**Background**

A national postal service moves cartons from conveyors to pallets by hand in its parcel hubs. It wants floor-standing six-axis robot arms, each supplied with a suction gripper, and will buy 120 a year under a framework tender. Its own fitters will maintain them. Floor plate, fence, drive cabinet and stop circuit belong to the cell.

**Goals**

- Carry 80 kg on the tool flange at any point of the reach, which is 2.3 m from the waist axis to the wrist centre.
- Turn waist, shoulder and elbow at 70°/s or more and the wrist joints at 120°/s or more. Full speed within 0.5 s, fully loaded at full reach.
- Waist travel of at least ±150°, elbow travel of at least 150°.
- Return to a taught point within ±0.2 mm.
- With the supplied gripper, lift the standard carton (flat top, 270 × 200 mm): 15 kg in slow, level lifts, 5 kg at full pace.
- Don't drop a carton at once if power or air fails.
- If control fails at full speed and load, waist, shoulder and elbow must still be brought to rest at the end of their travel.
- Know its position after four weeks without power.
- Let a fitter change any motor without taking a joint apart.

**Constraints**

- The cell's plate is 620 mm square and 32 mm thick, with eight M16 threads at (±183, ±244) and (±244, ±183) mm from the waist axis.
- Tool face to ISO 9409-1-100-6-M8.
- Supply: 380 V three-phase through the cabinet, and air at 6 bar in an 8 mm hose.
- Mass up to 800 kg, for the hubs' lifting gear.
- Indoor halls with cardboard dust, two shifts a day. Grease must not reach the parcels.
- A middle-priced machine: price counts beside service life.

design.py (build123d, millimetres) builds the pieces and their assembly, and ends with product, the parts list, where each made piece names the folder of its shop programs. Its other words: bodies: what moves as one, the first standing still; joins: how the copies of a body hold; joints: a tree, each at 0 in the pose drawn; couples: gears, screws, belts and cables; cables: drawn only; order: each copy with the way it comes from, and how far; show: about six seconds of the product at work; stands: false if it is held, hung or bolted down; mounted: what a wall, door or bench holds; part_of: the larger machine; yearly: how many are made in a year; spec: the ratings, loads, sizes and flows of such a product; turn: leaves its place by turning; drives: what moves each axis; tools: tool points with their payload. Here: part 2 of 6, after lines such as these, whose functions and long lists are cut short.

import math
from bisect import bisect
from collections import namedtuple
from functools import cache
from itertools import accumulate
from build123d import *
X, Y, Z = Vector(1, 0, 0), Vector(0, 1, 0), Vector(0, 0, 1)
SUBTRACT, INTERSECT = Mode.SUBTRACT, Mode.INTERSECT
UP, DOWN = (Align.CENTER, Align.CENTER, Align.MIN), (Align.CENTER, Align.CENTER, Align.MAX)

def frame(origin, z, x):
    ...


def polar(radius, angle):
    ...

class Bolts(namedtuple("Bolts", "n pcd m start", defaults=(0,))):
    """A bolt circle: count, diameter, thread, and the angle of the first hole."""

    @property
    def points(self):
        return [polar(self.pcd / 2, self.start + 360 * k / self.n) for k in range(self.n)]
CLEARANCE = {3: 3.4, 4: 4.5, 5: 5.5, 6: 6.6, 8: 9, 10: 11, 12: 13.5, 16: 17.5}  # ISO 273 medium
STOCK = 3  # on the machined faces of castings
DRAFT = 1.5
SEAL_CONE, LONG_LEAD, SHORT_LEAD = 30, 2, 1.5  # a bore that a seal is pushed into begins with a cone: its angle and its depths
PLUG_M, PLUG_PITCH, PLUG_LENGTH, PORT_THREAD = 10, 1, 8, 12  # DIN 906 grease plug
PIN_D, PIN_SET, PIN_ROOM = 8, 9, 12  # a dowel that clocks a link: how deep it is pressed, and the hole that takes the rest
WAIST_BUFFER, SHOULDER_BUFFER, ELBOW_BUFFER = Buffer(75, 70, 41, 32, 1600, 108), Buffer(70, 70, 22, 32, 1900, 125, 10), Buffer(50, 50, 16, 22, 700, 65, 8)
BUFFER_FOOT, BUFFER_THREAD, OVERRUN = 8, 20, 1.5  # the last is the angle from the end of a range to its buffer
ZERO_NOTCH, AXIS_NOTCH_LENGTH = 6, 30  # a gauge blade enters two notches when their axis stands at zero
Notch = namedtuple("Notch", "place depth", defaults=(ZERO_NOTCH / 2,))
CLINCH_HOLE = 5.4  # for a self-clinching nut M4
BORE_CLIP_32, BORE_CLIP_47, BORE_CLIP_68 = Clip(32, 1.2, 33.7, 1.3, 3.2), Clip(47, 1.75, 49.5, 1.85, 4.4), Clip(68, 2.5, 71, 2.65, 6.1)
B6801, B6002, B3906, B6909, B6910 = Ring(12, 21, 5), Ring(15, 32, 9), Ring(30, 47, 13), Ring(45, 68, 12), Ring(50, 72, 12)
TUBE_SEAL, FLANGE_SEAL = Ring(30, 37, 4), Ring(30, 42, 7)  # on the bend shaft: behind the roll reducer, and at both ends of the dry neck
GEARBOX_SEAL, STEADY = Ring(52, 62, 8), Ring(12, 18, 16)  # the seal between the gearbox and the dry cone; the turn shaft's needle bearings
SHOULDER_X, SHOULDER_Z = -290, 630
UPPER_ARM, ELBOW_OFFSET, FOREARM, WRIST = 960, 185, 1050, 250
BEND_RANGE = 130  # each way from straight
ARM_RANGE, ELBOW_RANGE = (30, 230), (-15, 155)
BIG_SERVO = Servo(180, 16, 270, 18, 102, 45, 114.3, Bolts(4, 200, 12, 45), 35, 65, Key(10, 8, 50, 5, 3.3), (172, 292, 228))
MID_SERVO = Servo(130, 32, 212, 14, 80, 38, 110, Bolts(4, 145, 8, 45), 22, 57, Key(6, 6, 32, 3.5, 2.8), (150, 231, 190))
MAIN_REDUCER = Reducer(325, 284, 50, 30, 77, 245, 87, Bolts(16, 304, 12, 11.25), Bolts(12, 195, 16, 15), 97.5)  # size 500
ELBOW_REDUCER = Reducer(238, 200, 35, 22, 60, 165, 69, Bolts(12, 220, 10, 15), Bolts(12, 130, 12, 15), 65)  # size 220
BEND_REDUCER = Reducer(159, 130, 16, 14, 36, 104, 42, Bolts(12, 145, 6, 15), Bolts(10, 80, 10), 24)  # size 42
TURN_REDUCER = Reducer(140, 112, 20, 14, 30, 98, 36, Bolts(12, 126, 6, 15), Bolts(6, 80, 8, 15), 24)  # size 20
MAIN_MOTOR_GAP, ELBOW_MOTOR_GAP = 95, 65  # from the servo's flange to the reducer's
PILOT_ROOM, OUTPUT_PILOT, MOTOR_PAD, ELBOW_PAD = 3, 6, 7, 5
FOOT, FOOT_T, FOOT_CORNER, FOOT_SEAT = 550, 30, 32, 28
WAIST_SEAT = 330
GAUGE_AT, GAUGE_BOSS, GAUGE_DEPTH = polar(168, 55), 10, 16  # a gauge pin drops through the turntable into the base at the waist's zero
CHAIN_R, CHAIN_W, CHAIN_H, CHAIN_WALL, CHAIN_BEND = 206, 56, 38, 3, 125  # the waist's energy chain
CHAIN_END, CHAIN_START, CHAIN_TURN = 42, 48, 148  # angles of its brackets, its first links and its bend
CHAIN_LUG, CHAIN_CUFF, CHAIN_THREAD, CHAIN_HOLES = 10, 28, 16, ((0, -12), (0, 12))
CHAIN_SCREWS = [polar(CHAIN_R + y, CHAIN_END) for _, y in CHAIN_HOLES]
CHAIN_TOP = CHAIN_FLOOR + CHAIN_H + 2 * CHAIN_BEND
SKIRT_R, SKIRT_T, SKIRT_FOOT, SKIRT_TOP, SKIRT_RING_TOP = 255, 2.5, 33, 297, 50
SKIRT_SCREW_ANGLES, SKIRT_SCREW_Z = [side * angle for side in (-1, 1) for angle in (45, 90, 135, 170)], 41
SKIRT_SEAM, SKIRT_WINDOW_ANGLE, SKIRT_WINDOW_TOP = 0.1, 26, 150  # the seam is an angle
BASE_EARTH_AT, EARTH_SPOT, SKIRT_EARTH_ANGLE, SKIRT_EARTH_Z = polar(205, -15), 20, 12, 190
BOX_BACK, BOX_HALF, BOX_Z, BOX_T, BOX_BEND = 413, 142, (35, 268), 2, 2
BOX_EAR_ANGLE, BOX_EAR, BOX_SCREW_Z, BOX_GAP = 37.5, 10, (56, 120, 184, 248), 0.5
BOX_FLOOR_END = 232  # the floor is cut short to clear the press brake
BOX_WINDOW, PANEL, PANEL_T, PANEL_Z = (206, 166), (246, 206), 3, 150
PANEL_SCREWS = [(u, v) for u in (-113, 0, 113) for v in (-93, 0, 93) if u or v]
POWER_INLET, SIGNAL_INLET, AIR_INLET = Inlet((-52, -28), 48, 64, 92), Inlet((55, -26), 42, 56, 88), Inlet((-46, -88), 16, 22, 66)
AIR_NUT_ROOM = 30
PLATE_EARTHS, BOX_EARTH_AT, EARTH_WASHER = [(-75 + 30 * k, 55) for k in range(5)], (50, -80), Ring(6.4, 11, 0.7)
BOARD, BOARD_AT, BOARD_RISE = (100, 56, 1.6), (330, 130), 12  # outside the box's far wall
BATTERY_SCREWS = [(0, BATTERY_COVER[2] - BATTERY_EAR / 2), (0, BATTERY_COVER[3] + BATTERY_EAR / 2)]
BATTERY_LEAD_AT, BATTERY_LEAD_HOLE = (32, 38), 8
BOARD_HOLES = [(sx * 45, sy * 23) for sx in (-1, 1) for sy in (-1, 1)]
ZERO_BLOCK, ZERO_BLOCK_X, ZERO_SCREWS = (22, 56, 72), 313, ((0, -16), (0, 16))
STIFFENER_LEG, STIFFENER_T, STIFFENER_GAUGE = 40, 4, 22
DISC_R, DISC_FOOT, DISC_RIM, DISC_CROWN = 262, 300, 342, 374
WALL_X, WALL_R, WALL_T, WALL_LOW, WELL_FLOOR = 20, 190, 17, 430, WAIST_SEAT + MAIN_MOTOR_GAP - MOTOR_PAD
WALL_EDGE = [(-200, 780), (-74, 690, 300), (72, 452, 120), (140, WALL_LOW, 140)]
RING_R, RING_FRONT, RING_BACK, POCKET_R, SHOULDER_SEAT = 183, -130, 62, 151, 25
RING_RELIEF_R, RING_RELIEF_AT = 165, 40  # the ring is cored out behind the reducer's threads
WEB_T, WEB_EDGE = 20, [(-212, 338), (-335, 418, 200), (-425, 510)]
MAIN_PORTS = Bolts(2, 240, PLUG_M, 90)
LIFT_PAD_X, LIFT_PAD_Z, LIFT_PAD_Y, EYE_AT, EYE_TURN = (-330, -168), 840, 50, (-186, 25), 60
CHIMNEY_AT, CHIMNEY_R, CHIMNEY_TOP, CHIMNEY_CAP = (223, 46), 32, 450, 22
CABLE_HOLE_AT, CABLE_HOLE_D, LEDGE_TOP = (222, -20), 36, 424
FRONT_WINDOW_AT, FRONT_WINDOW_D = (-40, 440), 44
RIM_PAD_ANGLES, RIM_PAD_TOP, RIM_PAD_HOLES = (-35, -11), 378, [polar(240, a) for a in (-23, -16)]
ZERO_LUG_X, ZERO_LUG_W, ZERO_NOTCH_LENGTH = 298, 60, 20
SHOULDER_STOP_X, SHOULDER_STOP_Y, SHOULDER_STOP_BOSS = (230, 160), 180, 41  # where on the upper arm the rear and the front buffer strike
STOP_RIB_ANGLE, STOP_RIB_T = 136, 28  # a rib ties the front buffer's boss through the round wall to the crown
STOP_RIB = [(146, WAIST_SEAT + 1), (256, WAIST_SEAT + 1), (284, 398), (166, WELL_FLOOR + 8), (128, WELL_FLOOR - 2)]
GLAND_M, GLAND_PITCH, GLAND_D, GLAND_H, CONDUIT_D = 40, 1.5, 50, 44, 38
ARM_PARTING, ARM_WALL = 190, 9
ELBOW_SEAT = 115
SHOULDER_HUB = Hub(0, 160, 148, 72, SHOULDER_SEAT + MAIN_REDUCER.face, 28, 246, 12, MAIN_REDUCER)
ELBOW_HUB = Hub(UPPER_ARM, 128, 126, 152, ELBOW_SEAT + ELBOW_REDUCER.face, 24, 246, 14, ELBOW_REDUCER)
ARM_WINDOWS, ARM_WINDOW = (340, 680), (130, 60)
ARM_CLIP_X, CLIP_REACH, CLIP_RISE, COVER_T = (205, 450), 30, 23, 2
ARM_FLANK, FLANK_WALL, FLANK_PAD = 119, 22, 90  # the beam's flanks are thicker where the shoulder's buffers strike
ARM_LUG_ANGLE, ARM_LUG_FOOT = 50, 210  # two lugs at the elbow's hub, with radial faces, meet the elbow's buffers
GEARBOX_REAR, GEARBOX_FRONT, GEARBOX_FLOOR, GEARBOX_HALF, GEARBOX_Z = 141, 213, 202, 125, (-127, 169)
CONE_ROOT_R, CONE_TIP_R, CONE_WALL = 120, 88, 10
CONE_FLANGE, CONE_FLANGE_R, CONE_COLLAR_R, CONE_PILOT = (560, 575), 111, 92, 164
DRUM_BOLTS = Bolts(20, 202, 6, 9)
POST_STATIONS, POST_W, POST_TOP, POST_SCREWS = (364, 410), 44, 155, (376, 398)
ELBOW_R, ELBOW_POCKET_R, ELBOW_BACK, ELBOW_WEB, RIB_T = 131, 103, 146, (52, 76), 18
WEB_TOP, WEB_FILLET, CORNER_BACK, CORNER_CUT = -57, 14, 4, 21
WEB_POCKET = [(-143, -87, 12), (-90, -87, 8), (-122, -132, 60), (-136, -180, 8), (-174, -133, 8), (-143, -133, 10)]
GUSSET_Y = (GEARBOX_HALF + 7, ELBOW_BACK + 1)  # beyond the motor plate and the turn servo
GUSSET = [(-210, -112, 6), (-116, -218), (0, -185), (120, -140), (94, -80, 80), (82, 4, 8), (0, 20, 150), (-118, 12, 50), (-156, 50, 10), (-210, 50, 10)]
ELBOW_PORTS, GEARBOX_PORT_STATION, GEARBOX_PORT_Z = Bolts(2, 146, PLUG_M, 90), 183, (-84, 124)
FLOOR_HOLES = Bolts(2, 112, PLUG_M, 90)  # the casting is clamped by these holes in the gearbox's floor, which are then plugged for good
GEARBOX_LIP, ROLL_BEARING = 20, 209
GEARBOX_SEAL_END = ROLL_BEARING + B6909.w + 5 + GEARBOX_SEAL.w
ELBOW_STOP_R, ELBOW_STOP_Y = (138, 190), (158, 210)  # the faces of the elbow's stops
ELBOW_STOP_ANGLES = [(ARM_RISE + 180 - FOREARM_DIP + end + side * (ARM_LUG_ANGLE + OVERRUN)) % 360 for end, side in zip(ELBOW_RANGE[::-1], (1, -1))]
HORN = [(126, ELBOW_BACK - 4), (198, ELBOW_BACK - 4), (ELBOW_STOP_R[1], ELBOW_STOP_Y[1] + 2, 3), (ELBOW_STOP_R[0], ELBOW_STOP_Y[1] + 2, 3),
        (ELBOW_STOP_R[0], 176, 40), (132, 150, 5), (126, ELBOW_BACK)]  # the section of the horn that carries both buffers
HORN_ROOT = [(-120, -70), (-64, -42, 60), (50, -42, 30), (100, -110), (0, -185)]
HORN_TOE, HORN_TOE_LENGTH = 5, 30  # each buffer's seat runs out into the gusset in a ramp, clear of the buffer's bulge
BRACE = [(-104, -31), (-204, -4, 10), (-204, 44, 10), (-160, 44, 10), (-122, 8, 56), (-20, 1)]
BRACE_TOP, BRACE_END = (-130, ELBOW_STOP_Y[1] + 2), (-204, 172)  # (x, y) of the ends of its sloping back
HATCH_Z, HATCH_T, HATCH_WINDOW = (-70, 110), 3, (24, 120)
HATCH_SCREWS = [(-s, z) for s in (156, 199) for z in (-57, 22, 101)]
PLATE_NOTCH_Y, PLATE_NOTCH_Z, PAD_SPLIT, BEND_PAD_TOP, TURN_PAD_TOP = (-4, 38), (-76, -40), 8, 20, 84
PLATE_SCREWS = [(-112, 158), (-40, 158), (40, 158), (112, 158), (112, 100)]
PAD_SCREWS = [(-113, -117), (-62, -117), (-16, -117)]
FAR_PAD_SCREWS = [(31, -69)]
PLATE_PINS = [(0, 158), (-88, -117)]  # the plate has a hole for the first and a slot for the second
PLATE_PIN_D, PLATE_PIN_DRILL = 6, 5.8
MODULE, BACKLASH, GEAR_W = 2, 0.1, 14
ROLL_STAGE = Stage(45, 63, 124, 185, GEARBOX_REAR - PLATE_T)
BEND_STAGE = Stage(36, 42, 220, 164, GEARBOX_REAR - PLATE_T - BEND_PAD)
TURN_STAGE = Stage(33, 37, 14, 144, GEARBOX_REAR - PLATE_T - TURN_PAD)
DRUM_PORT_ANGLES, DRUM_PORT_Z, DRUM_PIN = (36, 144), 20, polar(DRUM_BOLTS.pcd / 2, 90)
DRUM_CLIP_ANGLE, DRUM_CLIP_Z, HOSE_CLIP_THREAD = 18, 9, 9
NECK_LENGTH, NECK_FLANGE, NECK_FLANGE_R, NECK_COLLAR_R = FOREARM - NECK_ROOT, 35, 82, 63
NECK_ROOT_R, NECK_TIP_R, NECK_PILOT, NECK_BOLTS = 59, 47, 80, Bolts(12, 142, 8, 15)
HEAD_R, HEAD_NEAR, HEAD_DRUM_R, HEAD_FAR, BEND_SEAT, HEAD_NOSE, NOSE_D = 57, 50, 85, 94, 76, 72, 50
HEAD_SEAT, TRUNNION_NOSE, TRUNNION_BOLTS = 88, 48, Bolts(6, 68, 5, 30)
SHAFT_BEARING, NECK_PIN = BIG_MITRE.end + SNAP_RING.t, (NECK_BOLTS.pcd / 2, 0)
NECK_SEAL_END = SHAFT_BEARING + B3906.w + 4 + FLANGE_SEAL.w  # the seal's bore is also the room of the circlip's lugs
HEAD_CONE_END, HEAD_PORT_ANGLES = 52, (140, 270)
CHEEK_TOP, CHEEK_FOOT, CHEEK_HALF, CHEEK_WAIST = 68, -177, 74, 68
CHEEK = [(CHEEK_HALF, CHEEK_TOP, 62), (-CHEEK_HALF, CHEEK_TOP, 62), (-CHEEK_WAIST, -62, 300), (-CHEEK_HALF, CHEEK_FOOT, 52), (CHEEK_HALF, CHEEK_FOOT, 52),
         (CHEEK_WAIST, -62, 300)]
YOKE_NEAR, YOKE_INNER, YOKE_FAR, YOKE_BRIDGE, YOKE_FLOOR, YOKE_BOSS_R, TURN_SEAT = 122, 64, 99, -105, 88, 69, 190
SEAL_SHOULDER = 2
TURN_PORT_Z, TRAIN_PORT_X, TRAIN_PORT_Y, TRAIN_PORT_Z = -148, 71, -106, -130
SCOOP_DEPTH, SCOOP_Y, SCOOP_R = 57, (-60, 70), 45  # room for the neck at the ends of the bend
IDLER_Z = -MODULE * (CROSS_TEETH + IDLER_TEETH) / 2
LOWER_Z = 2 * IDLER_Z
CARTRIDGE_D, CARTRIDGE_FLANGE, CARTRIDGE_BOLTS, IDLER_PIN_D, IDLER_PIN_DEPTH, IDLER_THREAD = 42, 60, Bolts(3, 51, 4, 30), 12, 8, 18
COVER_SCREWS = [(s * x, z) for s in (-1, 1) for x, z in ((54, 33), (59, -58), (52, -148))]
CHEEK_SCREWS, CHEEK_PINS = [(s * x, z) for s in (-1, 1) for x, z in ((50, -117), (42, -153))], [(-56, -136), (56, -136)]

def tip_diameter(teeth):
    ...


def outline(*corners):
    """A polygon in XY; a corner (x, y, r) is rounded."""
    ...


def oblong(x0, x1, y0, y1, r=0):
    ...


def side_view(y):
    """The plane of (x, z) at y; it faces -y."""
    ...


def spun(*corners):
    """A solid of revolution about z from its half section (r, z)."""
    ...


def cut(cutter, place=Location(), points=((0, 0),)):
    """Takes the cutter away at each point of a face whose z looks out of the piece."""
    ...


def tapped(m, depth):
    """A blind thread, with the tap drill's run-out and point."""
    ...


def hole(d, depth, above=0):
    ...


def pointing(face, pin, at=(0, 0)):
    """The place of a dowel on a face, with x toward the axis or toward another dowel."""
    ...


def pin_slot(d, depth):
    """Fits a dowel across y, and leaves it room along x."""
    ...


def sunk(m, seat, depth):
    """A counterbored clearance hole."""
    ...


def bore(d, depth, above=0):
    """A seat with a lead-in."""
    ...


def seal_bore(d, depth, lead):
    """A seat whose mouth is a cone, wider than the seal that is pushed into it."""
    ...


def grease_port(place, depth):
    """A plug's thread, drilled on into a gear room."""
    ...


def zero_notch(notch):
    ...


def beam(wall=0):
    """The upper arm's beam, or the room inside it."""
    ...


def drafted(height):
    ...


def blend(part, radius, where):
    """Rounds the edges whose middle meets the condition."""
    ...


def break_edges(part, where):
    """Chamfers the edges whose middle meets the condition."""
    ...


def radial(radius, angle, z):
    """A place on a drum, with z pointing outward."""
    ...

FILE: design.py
# ================================================================ turntable
WAIST_DRIVE = frame((0, 0, WAIST_SEAT), -Z, X)
SHOULDER_DRIVE = frame((SHOULDER_X, SHOULDER_SEAT, SHOULDER_Z), Y, -Z)
FLIP = Rot(180, 0, 0)
SHOULDER_STOPS = [frame((SHOULDER_X, SHOULDER_STOP_Y, SHOULDER_Z), Y, X) * Rot(0, 0, side * OVERRUN - end)
                  * frame((x, side * (ARM_FLANK + SHOULDER_BUFFER.length), 0), -side * Y, X) for x, end, side in zip(SHOULDER_STOP_X, ARM_RANGE, (1, -1))]
WAIST_FACE_D = MAIN_REDUCER.d + 34
RING_NOTCH = Notch(frame((SHOULDER_X - RING_R + 9, RING_BACK, SHOULDER_Z), Y, X))
CHAIN_PAD, CHAIN_PAD_SIZE = Rot(0, 0, CHAIN_END) * Pos(CHAIN_R, 0, CHAIN_TOP) * FLIP, (-24, 24, -12, 12)


def motor_face(drive, gap):
    """The servo's seat, with z looking out of the casting."""
    return drive * Pos(0, 0, -gap) * FLIP


def drive_web(servo):
    """The wall between a servo and its reducer's room."""
    return 2 * servo.bolts.m + 8


def grease_room(reducer, servo, gap, mouth):
    """The half section of the room behind a reducer and of the hole to its servo, as cast."""
    r, floor = reducer.pilot / 2 - STOCK, drive_web(servo) - gap
    step = reducer.d / 2 + 2 - STOCK
    through = servo.pilot / 2 - STOCK
    return [(0, mouth), (step, mouth), (step, STOCK), (r, STOCK), (r, floor, 8), (through, floor), (through, -gap - 20), (0, -gap - 20)]


def cut_drive(drive, reducer, servo, gap, mouth, ports, pad):
    """The seats of a reducer and its servo, their threads and the grease ports."""
    face = motor_face(drive, gap)
    cut(hole(reducer.d + 4, mouth), drive * Pos(0, 0, mouth))
    cut(seal_bore(reducer.pilot, reducer.behind + PILOT_ROOM, LONG_LEAD), drive)
    cut(tapped(reducer.case_bolts.m, 2 * reducer.case_bolts.m + 1), drive, reducer.case_bolts.points)
    extrude(face * oblong(-pad, pad, -pad, pad, 12), STOCK + 1, mode=SUBTRACT)
    cut(seal_bore(servo.pilot, gap - reducer.behind, SHORT_LEAD), face)
    cut(hole(servo.bolts.m, drive_web(servo) + 1), face, servo.bolts.points)  # through to the grease, so the screws go in with thread sealant
    cut(hole(PLUG_M, gap - reducer.behind), face, ports.points)


def servo_pad(servo):
    return servo.side / 2 + 2


@cache
def turntable_casting():
    seat_r, pad, motor_z = MAIN_REDUCER.d / 2 + 7, servo_pad(BIG_SERVO), WAIST_SEAT + MAIN_MOTOR_GAP
    near, far = RING_FRONT + 2, RING_BACK - 4
    shoulder = frame((SHOULDER_X, 0, SHOULDER_Z), Y, -Z)
    pocket_floor = SHOULDER_SEAT - MAIN_MOTOR_GAP + MOTOR_PAD
    with BuildSketch() as plan:  # the round wall runs on into two webs that carry the shoulder
        with Locations((WALL_X, 0)):
            Circle(WALL_R)
        add(oblong(WEB_EDGE[-1][0] - 10, WALL_X, near, far))
        fillet([v for v in plan.vertices() if WALL_X - WALL_R < v.X < 0], 20)
    with BuildPart() as wall:
        extrude(Plane.XY.offset(WEB_EDGE[0][1]) * plan.sketch, 500, dir=Z)
        extrude(side_view(0) * outline(*WEB_EDGE, (SHOULDER_X, WALL_EDGE[0][1]), *WALL_EDGE, (300, WALL_LOW), (300, WEB_EDGE[0][1])), 300, both=True,
                mode=INTERSECT)
        cut(hole(2 * (WALL_R - WALL_T), 600), Pos(WALL_X, 0, 900))
        blend(wall, 4, lambda p, e: e.bounding_box().min.Z > WALL_LOW - 1 and p.X > WALL_EDGE[0][0] + 1 and abs(e.tangent_at(0.5).Z) < 0.99
              and abs(e.tangent_at(0.5).Y) < 0.99999)
        extrude(side_view(far) * outline((-300, WALL_LOW), (-180, WALL_LOW), (-42, 544, 20), (30, 584), (30, 900), (-300, 900)), -200, mode=SUBTRACT)  # low under the arm
        with BuildSketch(Plane.XY.offset(DISC_FOOT)):
            add(oblong(-500, WALL_X, near + WEB_T, far - WEB_T))
            with Locations((WALL_X, 0)):
                Circle(WALL_R, mode=SUBTRACT)
        extrude(amount=SHOULDER_Z - DISC_FOOT, mode=SUBTRACT)
    with BuildPart() as corbel:  # it passes over the zero block
        with Locations(SHOULDER_STOPS[1]):
            add(spun((0, 0), (SHOULDER_STOP_BOSS, 0, 3), (SHOULDER_STOP_BOSS, -12, 20), (20, -110), (0, -110)))
        add(spun((0, 0), (400, 0), (400, DISC_RIM + 6), (ZERO_LUG_X, DISC_RIM + 6), (DISC_R - 4, DISC_FOOT + 10), (0, DISC_FOOT + 10)), mode=SUBTRACT)
    with BuildPart() as casting:
        add(spun((0, DISC_FOOT), (DISC_R, DISC_FOOT, 4), (DISC_R, DISC_RIM, 12), (160, DISC_CROWN), (0, DISC_CROWN)))
        with Locations((WALL_X, 0, 0)):
            add(spun((0, DISC_RIM), (WALL_R + 34, DISC_RIM), (WALL_R, DISC_CROWN - 10, 30), (WALL_R, WELL_FLOOR), (0, WELL_FLOOR)))
            add(spun((0, DISC_CROWN), (WALL_R - WALL_T, DISC_CROWN, 6), (WALL_R - WALL_T, WALL_LOW), (0, WALL_LOW)), mode=SUBTRACT)
        add(wall.part)
        add(spun((0, DISC_CROWN - 5), (158, DISC_CROWN - 5), (154, WELL_FLOOR, 22), (0, WELL_FLOOR)))  # the crown over the waist reducer
        extrude(Plane.XY.offset(WELL_FLOOR - 1) * oblong(-pad + 1, pad - 1, -pad + 1, pad - 1, 14), motor_z + STOCK - WELL_FLOOR + 1)
        with Locations(shoulder):  # the shoulder ring
            add(spun((0, RING_FRONT - 3), (RING_R - 1, RING_FRONT - 3, 8), (RING_R + 2, 0), (RING_R, RING_BACK, 4), (0, RING_BACK)))
            add(spun((0, pocket_floor), (POCKET_R - 2, pocket_floor, 8), (POCKET_R, RING_FRONT + 2), (POCKET_R + 6, RING_FRONT - 4), (0, RING_FRONT - 4)),
                mode=SUBTRACT)
        extrude(motor_face(SHOULDER_DRIVE, MAIN_MOTOR_GAP) * Pos(0, 0, -8) * oblong(-pad + 0.5, pad - 0.5, -pad + 0.5, pad - 0.5, 14), 8 + STOCK, taper=DRAFT)
        extrude(side_view(0) * oblong(*LIFT_PAD_X, SHOULDER_Z + 60, LIFT_PAD_Z + STOCK + 1, 3), -LIFT_PAD_Y, taper=DRAFT)
        # at the rear: the conduit's chimney, the ledge with the cable hole, the pad on the rim and the zero lug
        with Locations((*CHIMNEY_AT, DISC_RIM - 12)):
            add(spun((0, 0), (CHIMNEY_R, 0), (CHIMNEY_R - 3, CHIMNEY_TOP + STOCK - DISC_RIM + 12, 2), (0, CHIMNEY_TOP + STOCK - DISC_RIM + 12)))
        extrude(Plane.XY.offset(DISC_RIM - 10) * outline((189, -62), (243, -54, 14), (252, 0, 80), (246, 40), (200, 40), (202, -20)), LEDGE_TOP - DISC_RIM + 10,
                taper=DRAFT)
        a, b = RIM_PAD_ANGLES
        extrude(Plane.XY.offset(DISC_RIM - 10) * outline(polar(195, a), (*polar(DISC_R - 3, a), 8), (*polar(DISC_R + 3, (a + b) / 2), 200),
            (*polar(DISC_R - 3, b), 6), polar(195, b)), RIM_PAD_TOP - DISC_RIM + 10, taper=DRAFT)
        extrude(side_view(0) * oblong(DISC_R - 10, ZERO_LUG_X, DISC_FOOT + 2, DISC_RIM, 4), ZERO_LUG_W / 2, both=True, taper=DRAFT)
        # the bosses of the shoulder's buffers
        with Locations(SHOULDER_STOPS[0] * Rot(0, 0, 180)):
            add(spun((0, 0), (SHOULDER_STOP_BOSS, 0, 3), (SHOULDER_STOP_BOSS, -12, 20), (18, -140, 12), (0, -140)))
        add(corbel.part)
        # the hollow underside and the rooms of the reducers
        add(spun((0, DISC_FOOT - 1), (DISC_R - 13, DISC_FOOT - 1), (DISC_R - 14, DISC_RIM - 10, 6), (seat_r + 1, DISC_CROWN - 18, 6),
                 (seat_r, WAIST_SEAT - STOCK), (0, WAIST_SEAT - STOCK)), mode=SUBTRACT)
        extrude(Plane.XZ.rotated((0, 0, STOP_RIB_ANGLE)) * outline(*STOP_RIB), STOP_RIB_T / 2, both=True)
        extrude(CHAIN_PAD * oblong(*CHAIN_PAD_SIZE, 8), CHAIN_TOP - DISC_RIM - 11)
        with Locations((*GAUGE_AT, WAIST_SEAT - STOCK)):
            Cylinder(GAUGE_BOSS, DISC_CROWN - WAIST_SEAT, align=UP)
        cut(spun(*grease_room(MAIN_REDUCER, BIG_SERVO, MAIN_MOTOR_GAP, STOCK + 1)), WAIST_DRIVE)
        cut(spun(*grease_room(MAIN_REDUCER, BIG_SERVO, MAIN_MOTOR_GAP, RING_BACK)), SHOULDER_DRIVE)
        floor = drive_web(BIG_SERVO) - MAIN_MOTOR_GAP
        cut(spun((0, -RING_RELIEF_AT), (RING_RELIEF_R, -RING_RELIEF_AT, 8), (RING_RELIEF_R, floor, 8), (0, floor)), SHOULDER_DRIVE)
        cut(hole(CABLE_HOLE_D, 130), Pos(*CABLE_HOLE_AT, WALL_LOW + 5))
        cut(hole(GLAND_M + 4, 100), Pos(*CHIMNEY_AT, CHIMNEY_TOP - CHIMNEY_CAP))
        cut(hole(FRONT_WINDOW_D, 50), frame((WALL_X - WALL_R - 5, *FRONT_WINDOW_AT), -X, Z) * Pos(0, 0, 5))
        blend(casting, 6, lambda p, e: -1 < p.Y < LIFT_PAD_Y + 1 and LIFT_PAD_X[0] - 1 < p.X < LIFT_PAD_X[1] + 1 and p.Z > SHOULDER_Z
              and abs(math.hypot(p.X - SHOULDER_X, p.Z - SHOULDER_Z) - RING_R) < 3)  # lifting pad
        blend(casting, 6, lambda p, e: p.Y < near + 1 and DISC_RIM + 12 < p.Z < DISC_CROWN - 8 and e.length > 90)  # wall and web on the disc
        blend(casting, 5, lambda p, e: p.Y < -100 and p.Z > SHOULDER_Z - 80 and abs(math.hypot(p.X - WALL_X, p.Y) - WALL_R + WALL_T) < 0.1 and e.length > 300
              and p.X < SHOULDER_X + RING_R + 2)  # wall on the ring
    return casting.part


def make_turntable():
    with BuildPart() as turntable:
        add(turntable_casting())
        cut(hole(WAIST_FACE_D, STOCK + 1), WAIST_DRIVE * Pos(0, 0, STOCK + 1))
        cut_drive(WAIST_DRIVE, MAIN_REDUCER, BIG_SERVO, MAIN_MOTOR_GAP, STOCK + 1, MAIN_PORTS, servo_pad(BIG_SERVO))
        cut_drive(SHOULDER_DRIVE, MAIN_REDUCER, BIG_SERVO, MAIN_MOTOR_GAP, RING_BACK, MAIN_PORTS, servo_pad(BIG_SERVO))
        cut(hole(FOOT, 10), Pos(SHOULDER_X, 0, LIFT_PAD_Z + 10))
        cut(tapped(10, 20), Pos(*EYE_AT, LIFT_PAD_Z))
        cut(hole(2 * CHIMNEY_R, 10), Pos(*CHIMNEY_AT, CHIMNEY_TOP + 10))
        cut(hole(GLAND_M, 30), Pos(*CHIMNEY_AT, CHIMNEY_TOP))
        cut(tapped(10, 16), Pos(0, 0, RIM_PAD_TOP), RIM_PAD_HOLES)
        cut(FLIP * tapped(6, CHAIN_THREAD), Pos(0, 0, CHAIN_TOP), CHAIN_SCREWS)
        for place in SHOULDER_STOPS:
            cut(tapped(SHOULDER_BUFFER.m, BUFFER_THREAD), place)
        cut(hole(PIN_D, DISC_CROWN - WAIST_SEAT), Pos(*GAUGE_AT, DISC_CROWN))
        zero_notch(RING_NOTCH)
        with BuildSketch(Plane.XY.offset(DISC_RIM - ZERO_NOTCH / 2)):  # sighted on the index plate's notch, to bring the gauge pin near its hole
            with Locations((ZERO_LUG_X, 0)):
                SlotOverall(2 * ZERO_NOTCH_LENGTH, ZERO_NOTCH)
        extrude(amount=ZERO_NOTCH, mode=SUBTRACT)
    return turntable.part


# ================================================================ upper arm
HUBS = (SHOULDER_HUB, ELBOW_HUB)


def hub_bolts(hub):
    """The screws of a hub's cover."""
    return Bolts(6, 2 * hub.far_r - hub.wall - 3, 5, 30)


def hub_face(hub):
    return frame((hub.x, 0, hub.seat - OUTPUT_PILOT), -Z, X)


@cache
def upper_arm_core():
    """The room in the beam, and the two windows by which its core hangs."""
    with BuildPart() as core:
        add(beam(ARM_WALL))
        for hub in HUBS:
            cut(hole(2 * hub.r + 6, 300), Pos(hub.x, 0, 300))
        for x, side in zip(SHOULDER_STOP_X, (1, -1)):
            pad = [(-FLANK_PAD, 0), (-FLANK_PAD / 2, FLANK_WALL), (FLANK_PAD / 2, FLANK_WALL), (FLANK_PAD, 0)]
            extrude(outline(*[(x + u, side * (ARM_FLANK - v)) for u, v in pad]), 300, dir=Z, mode=SUBTRACT)
        with BuildSketch(Plane.XY.offset(ARM_PARTING + 15)):
            with Locations(*[(x, 0) for x in ARM_WINDOWS]):
                SlotOverall(*ARM_WINDOW)
        extrude(amount=80, taper=DRAFT)
    return core.part


@cache
def upper_arm_skin():
    with BuildPart() as casting:
        add(beam())
        for hub in HUBS:
            with Locations((hub.x, 0, 0)):
                add(spun((0, hub.near), (hub.r - drafted(ARM_PARTING - hub.near), hub.near, 5), (hub.r, ARM_PARTING), (hub.far_r, hub.far + STOCK, 2),
                         (0, hub.far + STOCK)))
            fillet(casting.edges(Select.NEW), 6 if hub is SHOULDER_HUB else 4)
        lug = [polar(ELBOW_HUB.r - 40, ARM_LUG_ANGLE), (*polar(ELBOW_STOP_R[1] + 4, ARM_LUG_ANGLE), 4), (*polar(ELBOW_STOP_R[1] + 4, ARM_LUG_ANGLE - 6), 12),
               (ARM_LUG_FOOT, 95), (ARM_LUG_FOOT, 66)]
        for side in (-1, 1):
            plan = Pos(UPPER_ARM, 0, ARM_PARTING) * outline(*[(-x, side * y, *r) for x, y, *r in lug])
            for z in ELBOW_STOP_Y:
                extrude(plan, abs(z - ARM_PARTING), dir=Z * (z - ARM_PARTING), taper=DRAFT)
        for x in ARM_CLIP_X:  # bosses of the conduit clips
            with Locations((x, CLIP_REACH, 0)):
                add(spun((0, 222), (17, 222), (14, SHOULDER_HUB.far + STOCK, 2), (0, SHOULDER_HUB.far + STOCK)))
        for hub in HUBS:  # both sides of each hub are dished
            inner, land, near, back = hub.r - hub.wall - 3, hub.reducer.output / 2 + 10, hub.seat - OUTPUT_PILOT - STOCK, hub.seat + hub.web + STOCK
            with Locations((hub.x, 0, 0)):
                add(spun((0, hub.near - 1), (inner + 1, hub.near - 1), (inner - 1, hub.seat - 2, 3), (land + 4, hub.seat - 2), (land, near),
                         (hub.reducer.output / 2 - 40, near),
                         (hub.reducer.output / 2 - 44, hub.seat + 3), (0, hub.seat + 3)) if hub is SHOULDER_HUB else
                    spun((0, hub.near - 1), (inner + 1, hub.near - 1), (inner, near + 5), (land + 3, near + 5), (land, near), (52, near), (48, hub.seat + 3),
                         (0, hub.seat + 3)), mode=SUBTRACT)
                mouth = hub.far_r - hub.wall - 3
                add(spun((0, back), (mouth - drafted(hub.far - back), back, 8), (mouth, hub.far + STOCK + 1), (0, hub.far + STOCK + 1)), mode=SUBTRACT)
    return casting.part


ARM_PORTS = Bolts(2, 60, PLUG_M)
HUB_NOTCHES = [Notch(frame((hub.x, side * (hub.r - 8), hub.near), -Z, Y)) for hub, side in zip(HUBS, (-1, 1))]


def make_upper_arm():
    far = SHOULDER_HUB.far
    with BuildPart() as arm:
        add(upper_arm_skin())
        add(upper_arm_core(), mode=SUBTRACT)
        cut(hole(3 * UPPER_ARM, 10), Pos(0, 0, far + 10))
        break_edges(arm, lambda p, e: p.Z > far - 0.1)
        for hub in HUBS:
            bolts, back = hub.reducer.output_bolts, hub.seat + hub.web
            break_edges(arm, lambda p, e: abs(p.Z - hub.near) < 0.01 and math.hypot(p.X - hub.x, p.Y) < hub.r - hub.wall)
            cut(hole(hub.reducer.output + 26, STOCK + 1), hub_face(hub) * Pos(0, 0, STOCK + 1))
            cut(bore(hub.reducer.output, OUTPUT_PILOT), hub_face(hub))
            cut(pin_slot(PIN_D, PIN_ROOM), hub_face(hub) * Pos(hub.reducer.pin, 0, -OUTPUT_PILOT))
            cut(sunk(bolts.m, STOCK + 1, 50), Pos(hub.x, 0, back + STOCK + 1), bolts.points)
            cut(hole(PLUG_M, 50), Pos(hub.x, 0, back + STOCK + 1), ARM_PORTS.points)
            cut(tapped(5, 10), Pos(hub.x, 0, far), hub_bolts(hub).points)
        cut(tapped(6, 10), Pos(0, CLIP_REACH, far), [(x, 0) for x in ARM_CLIP_X])
        for notch in HUB_NOTCHES:
            zero_notch(notch)
    return arm.part


# ================================================================ elbow housing: the ring, the wrist gearbox and the forearm cone in one casting
ROLL_AXIS = frame((0, 0, 0), -X, Z)
ELBOW_DRIVE = frame((0, ELBOW_SEAT, -ELBOW_OFFSET), Y, -Z)
GEARBOX_FACE = frame((-GEARBOX_REAR, 0, 0), X, Y)
CONE_FACE = ROLL_AXIS * Pos(0, 0, CONE_FLANGE[1])
DRUM_SLOT = pointing(CONE_FACE, DRUM_PIN)
HATCH_FACE = frame((0, HATCH_T - GEARBOX_HALF, 0), -Y, X)
GEARBOX_PORTS = [frame((-GEARBOX_PORT_STATION, y, z), Y, X) for y, z in zip((GUSSET_Y[1], GEARBOX_HALF + STOCK), GEARBOX_PORT_Z)]
ELBOW_AXIS = frame((0, 0, -ELBOW_OFFSET), Y, X)
ELBOW_STOPS = [ELBOW_AXIS * Rot(0, 0, -angle) * frame((sum(ELBOW_STOP_R) / 2, -side * ELBOW_BUFFER.length, sum(ELBOW_STOP_Y) / 2), side * Y, X)
               for angle, side in zip(ELBOW_STOP_ANGLES, (1, -1))]
ELBOW_NOTCH = Notch(frame((ELBOW_R - 6, ELBOW_BACK, -ELBOW_OFFSET), Y, X))
PLATE_OUTLINE = [(-GEARBOX_HALF, GEARBOX_Z[1], 4), (-GEARBOX_HALF, GEARBOX_Z[0], 4), (PLATE_NOTCH_Y[0], GEARBOX_Z[0], 4),
                 (PLATE_NOTCH_Y[0], PLATE_NOTCH_Z[0], 11),
                 (PLATE_NOTCH_Y[1], PLATE_NOTCH_Z[0], 4), (PLATE_NOTCH_Y[1] + 9, PLATE_NOTCH_Z[1], 11), (GEARBOX_HALF, PLATE_NOTCH_Z[1], 4),
                 (GEARBOX_HALF, GEARBOX_Z[1], 4)]


def servo_at(stage):
    """(y, z) of a wrist servo's axis."""
    return polar(MODULE * (stage.pinion + stage.wheel) / 2, stage.angle)


def gear_room():
    """The outline (y, z) of the wrist gearbox's mouth; the roll wheel goes in high and is lowered behind the lip."""
    with BuildSketch() as room:
        add(outline((-104, 146, 16), (-104, -104, 16), (-24, -104, 16), (-24, -22), (104, -22, 16), (104, 146, 16)))
        Circle(tip_diameter(BEND_STAGE.wheel) / 2 + 5)
        for stage in (ROLL_STAGE, BEND_STAGE, TURN_STAGE):
            with Locations(servo_at(stage)):
                Circle(tip_diameter(stage.pinion) / 2 + 3)
    return room.sketch

@cache
def elbow_casting():
    (back, front), (low, high) = CONE_FLANGE, GEARBOX_Z
    centre = frame((0, 0, -ELBOW_OFFSET), Y, -Z)
    pad, floor = servo_pad(MID_SERVO), ELBOW_SEAT - ELBOW_MOTOR_GAP + ELBOW_PAD
    touch = Vector(*polar(ELBOW_R - 1.5, 233)) + Vector(0, -ELBOW_OFFSET)  # where the rib runs into the ring
    heel = Vector(4 - GEARBOX_FRONT, low + 6)
    along, span = (touch - heel).normalized(), (touch - heel).length
    with BuildPart() as tube:
        extrude(side_view(0) * oblong(-GEARBOX_FRONT - 2, 1 + STOCK - GEARBOX_REAR + 2, low - 2, high + 2, 6), GEARBOX_HALF + STOCK, both=True, taper=1)
        with Locations(ROLL_AXIS):
            add(spun((0, GEARBOX_FRONT - 10), (CONE_ROOT_R, GEARBOX_FRONT - 10), (CONE_TIP_R, back - 6, 6), (CONE_FLANGE_R + STOCK, back - STOCK),
                     (CONE_FLANGE_R + STOCK, front + STOCK), (0, front + STOCK + 4)))
        fillet(tube.edges(Select.NEW), 4)
        extrude(side_view(0) * oblong(-POST_STATIONS[1], -POST_STATIONS[0], 60, POST_TOP + STOCK + 1), POST_W / 2, both=True, taper=DRAFT)
        blend(tube, 7, lambda p, e: -POST_STATIONS[1] - 1 < p.X < 1 - POST_STATIONS[0] and abs(p.Y) > POST_W / 2 - 0.1 and 115 < p.Z < POST_TOP)
        blend(tube, 8, lambda p, e: -POST_STATIONS[1] < p.X < -POST_STATIONS[0] and abs(p.Y) > POST_W / 2 - 0.1 and 90 < p.Z < 110)
        # the corner beside the ring stands back from the plate's face
        extrude(GEARBOX_FACE * Pos(0, 0, -CORNER_BACK) * outline((PLATE_NOTCH_Y[0], low - 9), *[c[:2] for c in PLATE_OUTLINE[3:6]],
            (GEARBOX_HALF - CORNER_CUT, PLATE_NOTCH_Z[1]), (140, PLATE_NOTCH_Z[1] + CORNER_CUT + 15), (140, low - 9)), 20, mode=SUBTRACT)
    with BuildPart() as rim:
        with Locations(centre):
            add(spun((0, 0), (ELBOW_R, 0, 4), (ELBOW_R - 2.5, ELBOW_BACK, 2), (0, ELBOW_BACK)))
    with BuildPart() as rib:  # under the gearbox
        slope = Plane(origin=(heel.X, 0, heel.Y), x_dir=(along.X, 0, along.Y), z_dir=(-along.Y, 0, along.X))
        extrude(slope * outline((0, -116), (span, 2), (span, 136), (0, GEARBOX_HALF + 1)), RIB_T)
        extrude(Plane(origin=slope.origin, x_dir=slope.x_dir, z_dir=-Y) * oblong(-10, span + 10, 0, RIB_T), 140, both=True, taper=1, mode=INTERSECT)
    with BuildPart() as gusset:
        extrude(side_view(GEARBOX_HALF) * outline(*GUSSET), GUSSET_Y[1] - GEARBOX_HALF, dir=Y, taper=DRAFT)
        extrude(side_view(GUSSET_Y[0]) * oblong(-GEARBOX_REAR - CORNER_BACK - 1, ELBOW_R, -ELBOW_OFFSET, high), 10, dir=-Y, mode=SUBTRACT)
    with BuildPart() as horn:  # on the ring's far side, beside the upper arm's hub
        (first, second), seat = ELBOW_STOP_ANGLES, sum(ELBOW_STOP_Y) / 2 - ELBOW_BACK
        revolve(ELBOW_AXIS * Rot(0, 0, -second) * (Plane.XZ * outline(*HORN)), Axis(ELBOW_AXIS.position, Y), second - first)
        corner = seat - ELBOW_BUFFER.d / 2
        half = [(seat - HORN_TOE, 0, corner), (seat, HORN_TOE_LENGTH), (2 * seat, HORN_TOE_LENGTH), (2 * seat, 2 * ELBOW_BUFFER.length)]
        room = outline(*half, *[(-y, *rest) for y, *rest in half[::-1]])
        for place in ELBOW_STOPS:
            extrude(place * (Plane.YZ * room), ELBOW_R, both=True, mode=SUBTRACT)
        extrude(side_view(GEARBOX_HALF) * outline(*GUSSET), ELBOW_R, dir=Y, taper=DRAFT, mode=INTERSECT)
    with BuildPart() as brace:  # ties the horn to the gearbox, so that a blow doesn't tip it outward
        extrude(side_view(ELBOW_BACK) * outline(*BRACE), BRACE_TOP[1] - ELBOW_BACK, dir=Y, taper=DRAFT)
        extrude(outline(BRACE_TOP, BRACE_END, (BRACE_END[0], BRACE_TOP[1])), ELBOW_R, both=True, mode=SUBTRACT)
    with BuildPart() as casting:
        add(tube.part)
        add(rim.part)
        # The web's top rib runs into the gearbox with a fillet, and a gusset on the far side carries the forearm's moment past that corner
        root = -GEARBOX_REAR - CORNER_BACK - 0.2
        web = outline((heel.X + 8, heel.Y), (touch.X + 6, touch.Y + 6), (0, -ELBOW_OFFSET), (0, WEB_TOP), (root, WEB_TOP, WEB_FILLET),
                      (root, WEB_TOP + WEB_FILLET + 3), (heel.X + 8, WEB_TOP + WEB_FILLET + 3))
        extrude(side_view(ELBOW_WEB[0]) * web, GUSSET_Y[0] - ELBOW_WEB[0], dir=Y, taper=1)
        extrude(side_view(ELBOW_WEB[1]) * outline(*HORN_ROOT), GUSSET_Y[0] - ELBOW_WEB[1], dir=Y)
        add(gusset.part)
        extrude(side_view(GUSSET_Y[1]) * outline(*WEB_POCKET), GUSSET_Y[1] - ELBOW_WEB[1], dir=-Y, taper=2, mode=SUBTRACT)
        add(rib.part)
        add(horn.part)
        add(brace.part)
        with Locations(centre):  # the servo's pocket, open at the top under the wrist servos
            add(spun((0, -1), (ELBOW_POCKET_R + 4, -1), (ELBOW_POCKET_R, 3), (ELBOW_POCKET_R - 2, floor, 6), (0, floor)), mode=SUBTRACT)
        extrude(side_view(-1) * outline((0, -ELBOW_OFFSET), *[(x, z - ELBOW_OFFSET) for x, z in (polar(145, 52), polar(150, 90), polar(145, 128))]),
                -floor + 0.5, mode=SUBTRACT)
        extrude(motor_face(ELBOW_DRIVE, ELBOW_MOTOR_GAP) * Pos(0, 0, -6) * oblong(-pad + 1, pad - 1, -pad + 1, pad - 1, 14), 6 + STOCK)
        cut(spun(*grease_room(ELBOW_REDUCER, MID_SERVO, ELBOW_MOTOR_GAP, ELBOW_BACK)), ELBOW_DRIVE)
        # the rooms of the shafts and the gears
        boss = GEARBOX_SEAL_END + 4
        cut(spun((0, GEARBOX_REAR), (28, GEARBOX_REAR), (28, boss), (42, boss, 3), (48, GEARBOX_FRONT + 1, 3),
                 (CONE_ROOT_R - CONE_WALL - 1, GEARBOX_FRONT + 1, 8),
                 (CONE_TIP_R - CONE_WALL, back), (CONE_TIP_R - CONE_WALL, front + 20), (0, front + 20)), ROLL_AXIS)
        extrude(GEARBOX_FACE * Pos(0, 0, 10) * gear_room(), GEARBOX_REAR - GEARBOX_FLOOR - 10, mode=SUBTRACT)
        extrude(GEARBOX_FACE * Pos(0, 0, -GEARBOX_LIP) * oblong(-104, 104, -104, 60, 16), GEARBOX_REAR - GEARBOX_FLOOR + GEARBOX_LIP, mode=SUBTRACT)
        with BuildSketch(side_view(-100)):
            with Locations((-(GEARBOX_REAR + GEARBOX_FRONT) / 2, sum(HATCH_Z) / 2)):
                RectangleRounded(*HATCH_WINDOW, 10)
        extrude(amount=40, mode=SUBTRACT)
    return casting.part


def make_elbow_housing():
    (back, front), (low, high) = CONE_FLANGE, GEARBOX_Z
    with BuildPart() as housing:
        add(elbow_casting())
        extrude(GEARBOX_FACE * outline((-140, high + 9), (-140, low - 9), (PLATE_NOTCH_Y[0] + 1, low - 9), *[(c[0] + 1, c[1] - 1) for c in PLATE_OUTLINE[3:6]],
                                       (GUSSET_Y[0] - 1, PLATE_NOTCH_Z[1] - 1), (GUSSET_Y[0] - 1, high + 9)), 10, mode=SUBTRACT)
        extrude(side_view(-GEARBOX_HALF) * oblong(-GEARBOX_FRONT - 5, -GEARBOX_REAR + 5, low - 5, high + 5), 10, mode=SUBTRACT)
        break_edges(housing, lambda p, e: p.Y < 0.1 - GEARBOX_HALF)
        extrude(HATCH_FACE * oblong(-GEARBOX_FRONT - 5, -GEARBOX_REAR + 5, HATCH_Z[0] - 0.3, HATCH_Z[1] + 0.3), 10, mode=SUBTRACT)
        cut(hole(4, 26), HATCH_FACE, HATCH_SCREWS)
        cut(tapped(6, 14), GEARBOX_FACE, PLATE_SCREWS + PAD_SCREWS + FAR_PAD_SCREWS)
        cut(hole(PLATE_PIN_D, PIN_ROOM), GEARBOX_FACE, PLATE_PINS)
        cut(bore(B6909.d, ROLL_BEARING + B6909.w - GEARBOX_FLOOR), GEARBOX_FACE * Pos(0, 0, GEARBOX_REAR - GEARBOX_FLOOR))
        cut(hole(BORE_CLIP_68.groove, 0, BORE_CLIP_68.slot), GEARBOX_FACE * Pos(0, 0, GEARBOX_REAR - ROLL_BEARING))
        cut(seal_bore(GEARBOX_SEAL.d, GEARBOX_SEAL_END - ROLL_BEARING - B6909.w, SHORT_LEAD), GEARBOX_FACE * Pos(0, 0, GEARBOX_REAR - ROLL_BEARING - B6909.w))
        cut(hole(PLUG_M, 30), ROLL_AXIS * Pos(0, 0, GEARBOX_FRONT + 10), FLOOR_HOLES.points)
        for place in GEARBOX_PORTS:
            grease_port(place, 46)
        cut(spun((0, 0), (CONE_FLANGE_R, 0), (CONE_FLANGE_R, back - front), (CONE_COLLAR_R, back - front), (CONE_COLLAR_R, back - front - 8),
                 (130, back - front - 8), (130, 10), (0, 10)), CONE_FACE)
        break_edges(housing, lambda p, e: p.X < 0.1 - back and e.geom_type == GeomType.CIRCLE and e.radius > CONE_FLANGE_R - 0.1)
        cut(bore(CONE_PILOT, 9), CONE_FACE)
        cut(hole(CLEARANCE[DRUM_BOLTS.m], front - back), CONE_FACE, DRUM_BOLTS.points)
        cut(hole(PLATE_PIN_DRILL, front - back), DRUM_SLOT)
        cut(pin_slot(PLATE_PIN_D, PIN_ROOM), DRUM_SLOT)
        extrude(Plane.XY.offset(POST_TOP) * oblong(-POST_STATIONS[1] - 5, 5 - POST_STATIONS[0], -POST_W, POST_W), 10, mode=SUBTRACT)
        cut(tapped(5, 12), Pos(0, 0, POST_TOP), [(-s, 0) for s in POST_SCREWS])
        cut_drive(ELBOW_DRIVE, ELBOW_REDUCER, MID_SERVO, ELBOW_MOTOR_GAP, ELBOW_BACK, ELBOW_PORTS, servo_pad(MID_SERVO))
        for place in ELBOW_STOPS:
            cut(tapped(ELBOW_BUFFER.m, BUFFER_THREAD), place)
        zero_notch(ELBOW_NOTCH)
    return housing.part


# ================================================================ neck, about the wrist centre
NECK_AXIS = frame((0, 0, 0), X, Z)
BEND_DRIVE = frame((0, BEND_SEAT, 0), Y, X)
NECK_FACE = NECK_AXIS * Pos(0, 0, NECK_LENGTH)
NECK_SLOT = pointing(NECK_FACE, NECK_PIN)
NOSE_FACE = frame((-HEAD_NOSE, 0, 0), -X, Z)
HEAD_FACE = frame((0, -HEAD_NEAR, 0), -Y, X)
HEAD_PORTS = [Rot(0, -angle, 0) * frame(((HEAD_R + 1 + HEAD_DRUM_R) / 2, HEAD_CONE_END / 2, 0), (HEAD_CONE_END, HEAD_R + 1 - HEAD_DRUM_R, 0), Z)
              for angle in HEAD_PORT_ANGLES]
NECK_CLIP = NECK_AXIS * radial(NECK_FLANGE_R, -90, NECK_LENGTH - NECK_FLANGE / 2)
HEAD_NOTCH = Notch(frame((0, HEAD_FAR, -HEAD_DRUM_R), Y, Z))


@cache
def neck_casting():
    front = NECK_LENGTH - NECK_FLANGE
    across, wall = frame((0, 0, 0), Y, X), 10
    pilot, step = BEND_REDUCER.pilot / 2 - STOCK, BEND_REDUCER.d / 2 + 1 - STOCK
    with BuildPart() as casting:
        with Locations(across):
            add(spun((0, -HEAD_NEAR - STOCK - 2), (HEAD_R - 1, -HEAD_NEAR - STOCK, 8), (HEAD_R + 1, 0, 60), (HEAD_DRUM_R, HEAD_CONE_END, 20),
                     (HEAD_DRUM_R, HEAD_FAR + STOCK), (0, HEAD_FAR + STOCK + 3)))
        with Locations(NECK_AXIS):
            add(spun((0, 0), (NECK_TIP_R - 2, 0), (NECK_ROOT_R, front - 6, 6), (NECK_FLANGE_R + STOCK, front - STOCK),
                     (NECK_FLANGE_R + STOCK, NECK_LENGTH + STOCK), (0, NECK_LENGTH + STOCK + 3)))
            add(spun((0, -HEAD_NOSE - STOCK - 2), (31, -HEAD_NOSE - STOCK - 1, 2), (34, -30), (0, -30)))  # the boss of the nose cap
        # the rooms of the mitre gears and the shafts
        cut(spun((0, -70), (TRUNNION_NOSE / 2 - STOCK, -70), (TRUNNION_NOSE / 2 - STOCK, -36), (HEAD_R - wall - 1, -36, 6), (HEAD_R - wall, 4), (pilot, 40),
                 (pilot, BEND_SEAT + STOCK), (step, BEND_SEAT + STOCK), (step, 120), (0, 120)), across)
        cut(spun((0, -90), (19, -90), (19, NECK_SEAL_END + 4), (NECK_TIP_R - wall, NECK_SEAL_END + 4, 6),
                 (NECK_ROOT_R - wall, front - 6, 10), (NECK_PILOT / 2 - STOCK, front + 14), (NECK_PILOT / 2 - STOCK, NECK_LENGTH + 20),
                 (0, NECK_LENGTH + 20)), NECK_AXIS)
    return casting.part


def make_neck():
    with BuildPart() as neck:
        add(neck_casting())
        cut(spun((0, 0), (NECK_FLANGE_R, 0), (NECK_FLANGE_R, -NECK_FLANGE), (NECK_COLLAR_R, -NECK_FLANGE), (NECK_COLLAR_R, -NECK_FLANGE - 8),
                 (100, -NECK_FLANGE - 8), (100, 10), (0, 10)), NECK_FACE)
        break_edges(neck, lambda p, e: e.geom_type == GeomType.CIRCLE and abs(e.radius - NECK_FLANGE_R) < 0.01 and p.X > NECK_LENGTH / 2)
        cut(bore(NECK_PILOT, 8), NECK_FACE)
        cut(hole(CLEARANCE[NECK_BOLTS.m], NECK_FLANGE), NECK_FACE, NECK_BOLTS.points)
        cut(hole(2 * HEAD_DRUM_R + 10, 10), Pos(0, HEAD_FAR + 10, 0) * Rot(-90, 0, 0))
        cut(hole(BEND_REDUCER.d + 2, 30), BEND_DRIVE * Pos(0, 0, 30))
        cut(seal_bore(BEND_REDUCER.pilot, BEND_REDUCER.behind + PILOT_ROOM, LONG_LEAD), BEND_DRIVE)
        cut(tapped(6, 13), BEND_DRIVE, BEND_REDUCER.case_bolts.points)
        cut(hole(HEAD_SEAT, 10), HEAD_FACE * Pos(0, 0, 10))
        cut(bore(TRUNNION_NOSE, 16), HEAD_FACE)
        cut(hole(TRUNNION_BOLTS.m, 16), HEAD_FACE, TRUNNION_BOLTS.points)
        cut(hole(64, 15), NOSE_FACE * Pos(0, 0, 15))
        cut(bore(NOSE_D, 9), NOSE_FACE)
        cut(hole(B3906.d, HEAD_NOSE + SHAFT_BEARING + B3906.w), NOSE_FACE)
        cut(hole(BORE_CLIP_47.groove, BORE_CLIP_47.slot), NECK_AXIS * Pos(0, 0, SHAFT_BEARING))
        cut(bore(FLANGE_SEAL.d, NECK_SEAL_END - SHAFT_BEARING - B3906.w), NOSE_FACE * Pos(0, 0, -HEAD_NOSE - SHAFT_BEARING - B3906.w))
        cut(pin_slot(PIN_D, PIN_ROOM), NECK_SLOT)
        cut(tapped(5, HOSE_CLIP_THREAD), NECK_CLIP)
        for place in HEAD_PORTS:
            grease_port(place, 17)
        zero_notch(HEAD_NOTCH)
    return neck.part


# ================================================================ wrist yoke, with the tool along -z
YOKE_FACE = frame((0, -YOKE_NEAR, 0), -Y, X)
YOKE_FAR_FACE = frame((0, YOKE_FAR, 0), Y, -X)
TURN_DRIVE = frame((0, 0, -TURN_SEAT), -Z, X)
# Grease goes in at one side of the turn reducer's room and of the spur train's, and out at the other
YOKE_PORTS = [*[radial(YOKE_BOSS_R, angle, TURN_PORT_Z) for angle in (0, 180)],
              frame((TRAIN_PORT_X, TRAIN_PORT_Y, TRAIN_PORT_Z), X, Z), frame((-TRAIN_PORT_X, TRAIN_PORT_Y, 0), -X, Z)]
YOKE_NOTCH = Notch(frame((0, YOKE_BOSS_R + 11, -TURN_SEAT), -Z, -Y), 8)


def gear_pocket(more=0):
    """The outline (x, z) of the room of the wrist's spur train."""
    with BuildSketch() as room:
        for z, r in ((0, 42), (IDLER_Z, 49), (LOWER_Z, 33)):
            with Locations((0, z)):
                Circle(r + more)
        fillet([v for v in room.vertices() if abs(v.X) > 5 and all(abs(v.Y - z) > 5 for z in (0, IDLER_Z, LOWER_Z))], 8)
    return room.sketch


@cache
def yoke_casting():
    near, far = -YOKE_NEAR - STOCK - 1.5, YOKE_FAR + STOCK + 1.5
    fork = outline((near, CHEEK_TOP + 10), (near, CHEEK_FOOT - 10), (far, CHEEK_FOOT - 10), (far, YOKE_BRIDGE + 17), (YOKE_FAR - 17, YOKE_BRIDGE, 10),
                   (36 - YOKE_INNER, YOKE_BRIDGE, 12), (-YOKE_INNER, YOKE_BRIDGE + 33, 12), (-YOKE_INNER, CHEEK_TOP + 10))
    with BuildPart() as casting:
        extrude(Plane.YZ * fork, CHEEK_HALF + 5, both=True, taper=1)
        extrude(side_view(0) * outline(*CHEEK), 140, both=True, mode=INTERSECT)
        blend(casting, 5, lambda p, e: near + 5 < p.Y < far - 5 and (abs(p.X) > 60 or p.Z > 0) and p.Z > YOKE_BRIDGE - 5 and abs(e.tangent_at(0.5).Y) < 0.9999
              and abs(p.X) > 0.1)
        add(spun((0, -TURN_SEAT - STOCK - 2), (YOKE_BOSS_R, -TURN_SEAT - STOCK), (YOKE_BOSS_R, -115), (0, -115)))
        for side in (-1, 1):
            extrude(Rot(0, side * BEND_RANGE, 0) * oblong(-SCOOP_DEPTH, SCOOP_DEPTH, *SCOOP_Y, SCOOP_R), WRIST, mode=SUBTRACT)
        # rooms of the gears, and a pocket that evens the walls
        extrude(side_view(-YOKE_FLOOR - 2) * gear_pocket(), 60, mode=SUBTRACT)
        cut(hole(B6910.d - 2 * STOCK, 70), YOKE_FACE)
        cut(hole(CARTRIDGE_D - 2 * STOCK, 90), YOKE_FACE, [(0, LOWER_Z)])
        extrude(Plane.XY.offset(YOKE_BRIDGE - 10) * oblong(-34, 34, -52, 34, 14), -56, mode=SUBTRACT)
        cut(hole(TURN_REDUCER.pilot - 2 * STOCK, 10 + TURN_REDUCER.behind + PILOT_ROOM + 2), TURN_DRIVE * Pos(0, 0, 10))
        extrude(side_view(45) * oblong(-28, 28, -156, -118, 10), -70, mode=SUBTRACT)
    return casting.part


def make_yoke():
    floor = YOKE_FACE * Pos(0, 0, YOKE_FLOOR - YOKE_NEAR)
    with BuildPart() as yoke:
        add(yoke_casting())
        for face in (YOKE_FACE, YOKE_FAR_FACE, TURN_DRIVE):
            cut(hole(500, 10), face * Pos(0, 0, 10))
        cut(bore(B6910.d, YOKE_FLOOR + 2 - YOKE_INNER - SEAL_SHOULDER), floor * Pos(0, 0, 2))  # H7: the outer ring floats, as the reducer locates the yoke
        cut(hole(CARTRIDGE_FLANGE + 2, 3), floor * Pos(0, LOWER_Z, 3))
        cut(bore(CARTRIDGE_D, 38), floor * Pos(0, LOWER_Z))
        cut(tapped(CARTRIDGE_BOLTS.m, 9), floor * Pos(0, LOWER_Z), CARTRIDGE_BOLTS.points)
        cut(hole(22, 3), floor * Pos(0, IDLER_Z, 3))
        cut(bore(IDLER_PIN_D, IDLER_PIN_DEPTH), floor * Pos(0, IDLER_Z))
        cut(tapped(5, IDLER_THREAD), floor * Pos(0, IDLER_Z))
        cut(tapped(4, 11), YOKE_FACE, COVER_SCREWS)
        cut(tapped(10, 19), YOKE_FAR_FACE, CHEEK_SCREWS)
        cut(hole(8, 12), YOKE_FAR_FACE, CHEEK_PINS)
        cut(seal_bore(TURN_REDUCER.pilot, TURN_REDUCER.behind + PILOT_ROOM, LONG_LEAD), TURN_DRIVE)
        cut(tapped(6, 13), TURN_DRIVE, TURN_REDUCER.case_bolts.points)
        for place in YOKE_PORTS:
            grease_port(place, 42)
        zero_notch(YOKE_NOTCH)
    return yoke.part


# ================================================================ skirt and connector box
BOX_SCREWS = [radial(SKIRT_R, side * BOX_EAR_ANGLE, z) for side in (-1, 1) for z in BOX_SCREW_Z]
BOX_FACE = frame((BOX_BACK, 0, PANEL_Z), X, Y)
INLETS = (POWER_INLET, SIGNAL_INLET, AIR_INLET)
BATTERY_FACE = frame((BOARD_AT[0], BOX_HALF, BOARD_AT[1]), Y, X)
STIFFENER_HOLES = [(y, STIFFENER_GAUGE + x) for x, y in ZERO_SCREWS]
STANDOFF_D, EARTH_M = 4.2, 6


def make_far_skirt():
    """The skirt is in halves, which spring over the foot bolts and come off to reach the energy chain."""
    with BuildPart() as skirt:
        revolve(Plane.XZ.rotated((0, 0, SKIRT_SEAM)) * oblong(SKIRT_R - SKIRT_T, SKIRT_R, SKIRT_FOOT, SKIRT_TOP), Axis.Z, 180 - 2 * SKIRT_SEAM)
        revolve(Plane.XZ * oblong(SKIRT_R - 10, SKIRT_R + 10, 0, SKIRT_WINDOW_TOP), Axis.Z, SKIRT_WINDOW_ANGLE, mode=SUBTRACT)
        for angle in SKIRT_SCREW_ANGLES:
            cut(hole(CLEARANCE[5], 6, 1), radial(SKIRT_R, angle, SKIRT_SCREW_Z))
        for place in BOX_SCREWS:
            cut(hole(CLINCH_HOLE, 6, 1), place)
        cut(hole(EARTH_M, 6, 1), radial(SKIRT_R, SKIRT_EARTH_ANGLE, SKIRT_EARTH_Z))
    return skirt.part


def make_near_skirt():
    with BuildPart() as skirt:
        mirror(make_far_skirt(), Plane.XZ)
    return skirt.part


def ear_corner(radius, y):
    """Where a face of a side wall meets a face of its ear."""
    across, along = polar(1, BOX_EAR_ANGLE)
    return (radius - y * along) / across, y


def ear_tip(radius):
    return tuple(a + b for a, b in zip(polar(radius, BOX_EAR_ANGLE), polar(BOX_EAR, BOX_EAR_ANGLE + 90)))


def make_connector_box():
    """Its corner seams are welded."""
    (low, high), bend, inner = BOX_Z, BOX_BEND + BOX_T, BOX_HALF - BOX_T
    half = [(BOX_BACK, BOX_HALF, bend), (*ear_corner(SKIRT_R + BOX_T, BOX_HALF), BOX_BEND), ear_tip(SKIRT_R + BOX_T), ear_tip(SKIRT_R),
            (*ear_corner(SKIRT_R, inner), bend), (BOX_BACK - BOX_T, inner, BOX_BEND)]
    plan = outline(*half, *[(x, -y, *r) for x, y, *r in reversed(half)])
    side = outline((200, high), (BOX_BACK, high, bend), (BOX_BACK, low, bend), (BOX_FLOOR_END, low), (BOX_FLOOR_END, low + BOX_T),
                   (BOX_BACK - BOX_T, low + BOX_T, BOX_BEND), (BOX_BACK - BOX_T, high - BOX_T, BOX_BEND), (200, high - BOX_T))
    flanges = oblong(0, BOX_BACK - bend - BOX_T, -400, 400)  # beyond the corner reliefs
    with BuildPart() as box:
        extrude(side_view(0) * side, BOX_HALF - bend, both=True)
        extrude(side_view(0) * (side & flanges), inner - BOX_GAP, both=True)
        cut(hole(2 * (SKIRT_R + BOX_GAP), high + 1), Pos(0, 0, high + 1))
        extrude(Plane.XY.offset(low + bend) * plan, high - low - 2 * bend, dir=Z)
        extrude(Plane.XY.offset(low) * (plan & flanges), high - low, dir=Z)
        with BuildSketch(Plane(BOX_FACE)):
            RectangleRounded(*BOX_WINDOW, 6)
            with Locations(AIR_INLET.at):
                Circle(AIR_NUT_ROOM / 2)
        extrude(amount=-BOX_T, mode=SUBTRACT)
        cut(hole(CLINCH_HOLE, BOX_T), BOX_FACE, PANEL_SCREWS)
        cut(hole(CLINCH_HOLE, BOX_T), BATTERY_FACE, BATTERY_SCREWS)
        cut(hole(STANDOFF_D, BOX_T), BATTERY_FACE, BOARD_HOLES)
        cut(hole(BATTERY_LEAD_HOLE, BOX_T), BATTERY_FACE, [BATTERY_LEAD_AT])
        cut(hole(EARTH_M, BOX_T), BATTERY_FACE, [BOX_EARTH_AT])
        cut(hole(CLEARANCE[6], BOX_T), Pos(ZERO_BLOCK_X, 0, high), ZERO_SCREWS)
        for place in BOX_SCREWS:
            cut(hole(CLEARANCE[4], 1, BOX_T + 1), place)
    return box.part


def make_box_stiffener():
    """An angle that is welded under the box's top from wall to wall, and carries the zero block."""
    leg, t = STIFFENER_LEG, STIFFENER_T
    with BuildPart() as angle:
        extrude(Plane.YZ * outline((0, 0), (leg, 0), (leg, t), (t, t), (t, leg), (0, leg)), BOX_HALF - BOX_T, both=True)
        cut(hole(CLEARANCE[6], t), Pos(0, 0, t), STIFFENER_HOLES)
    return angle.part
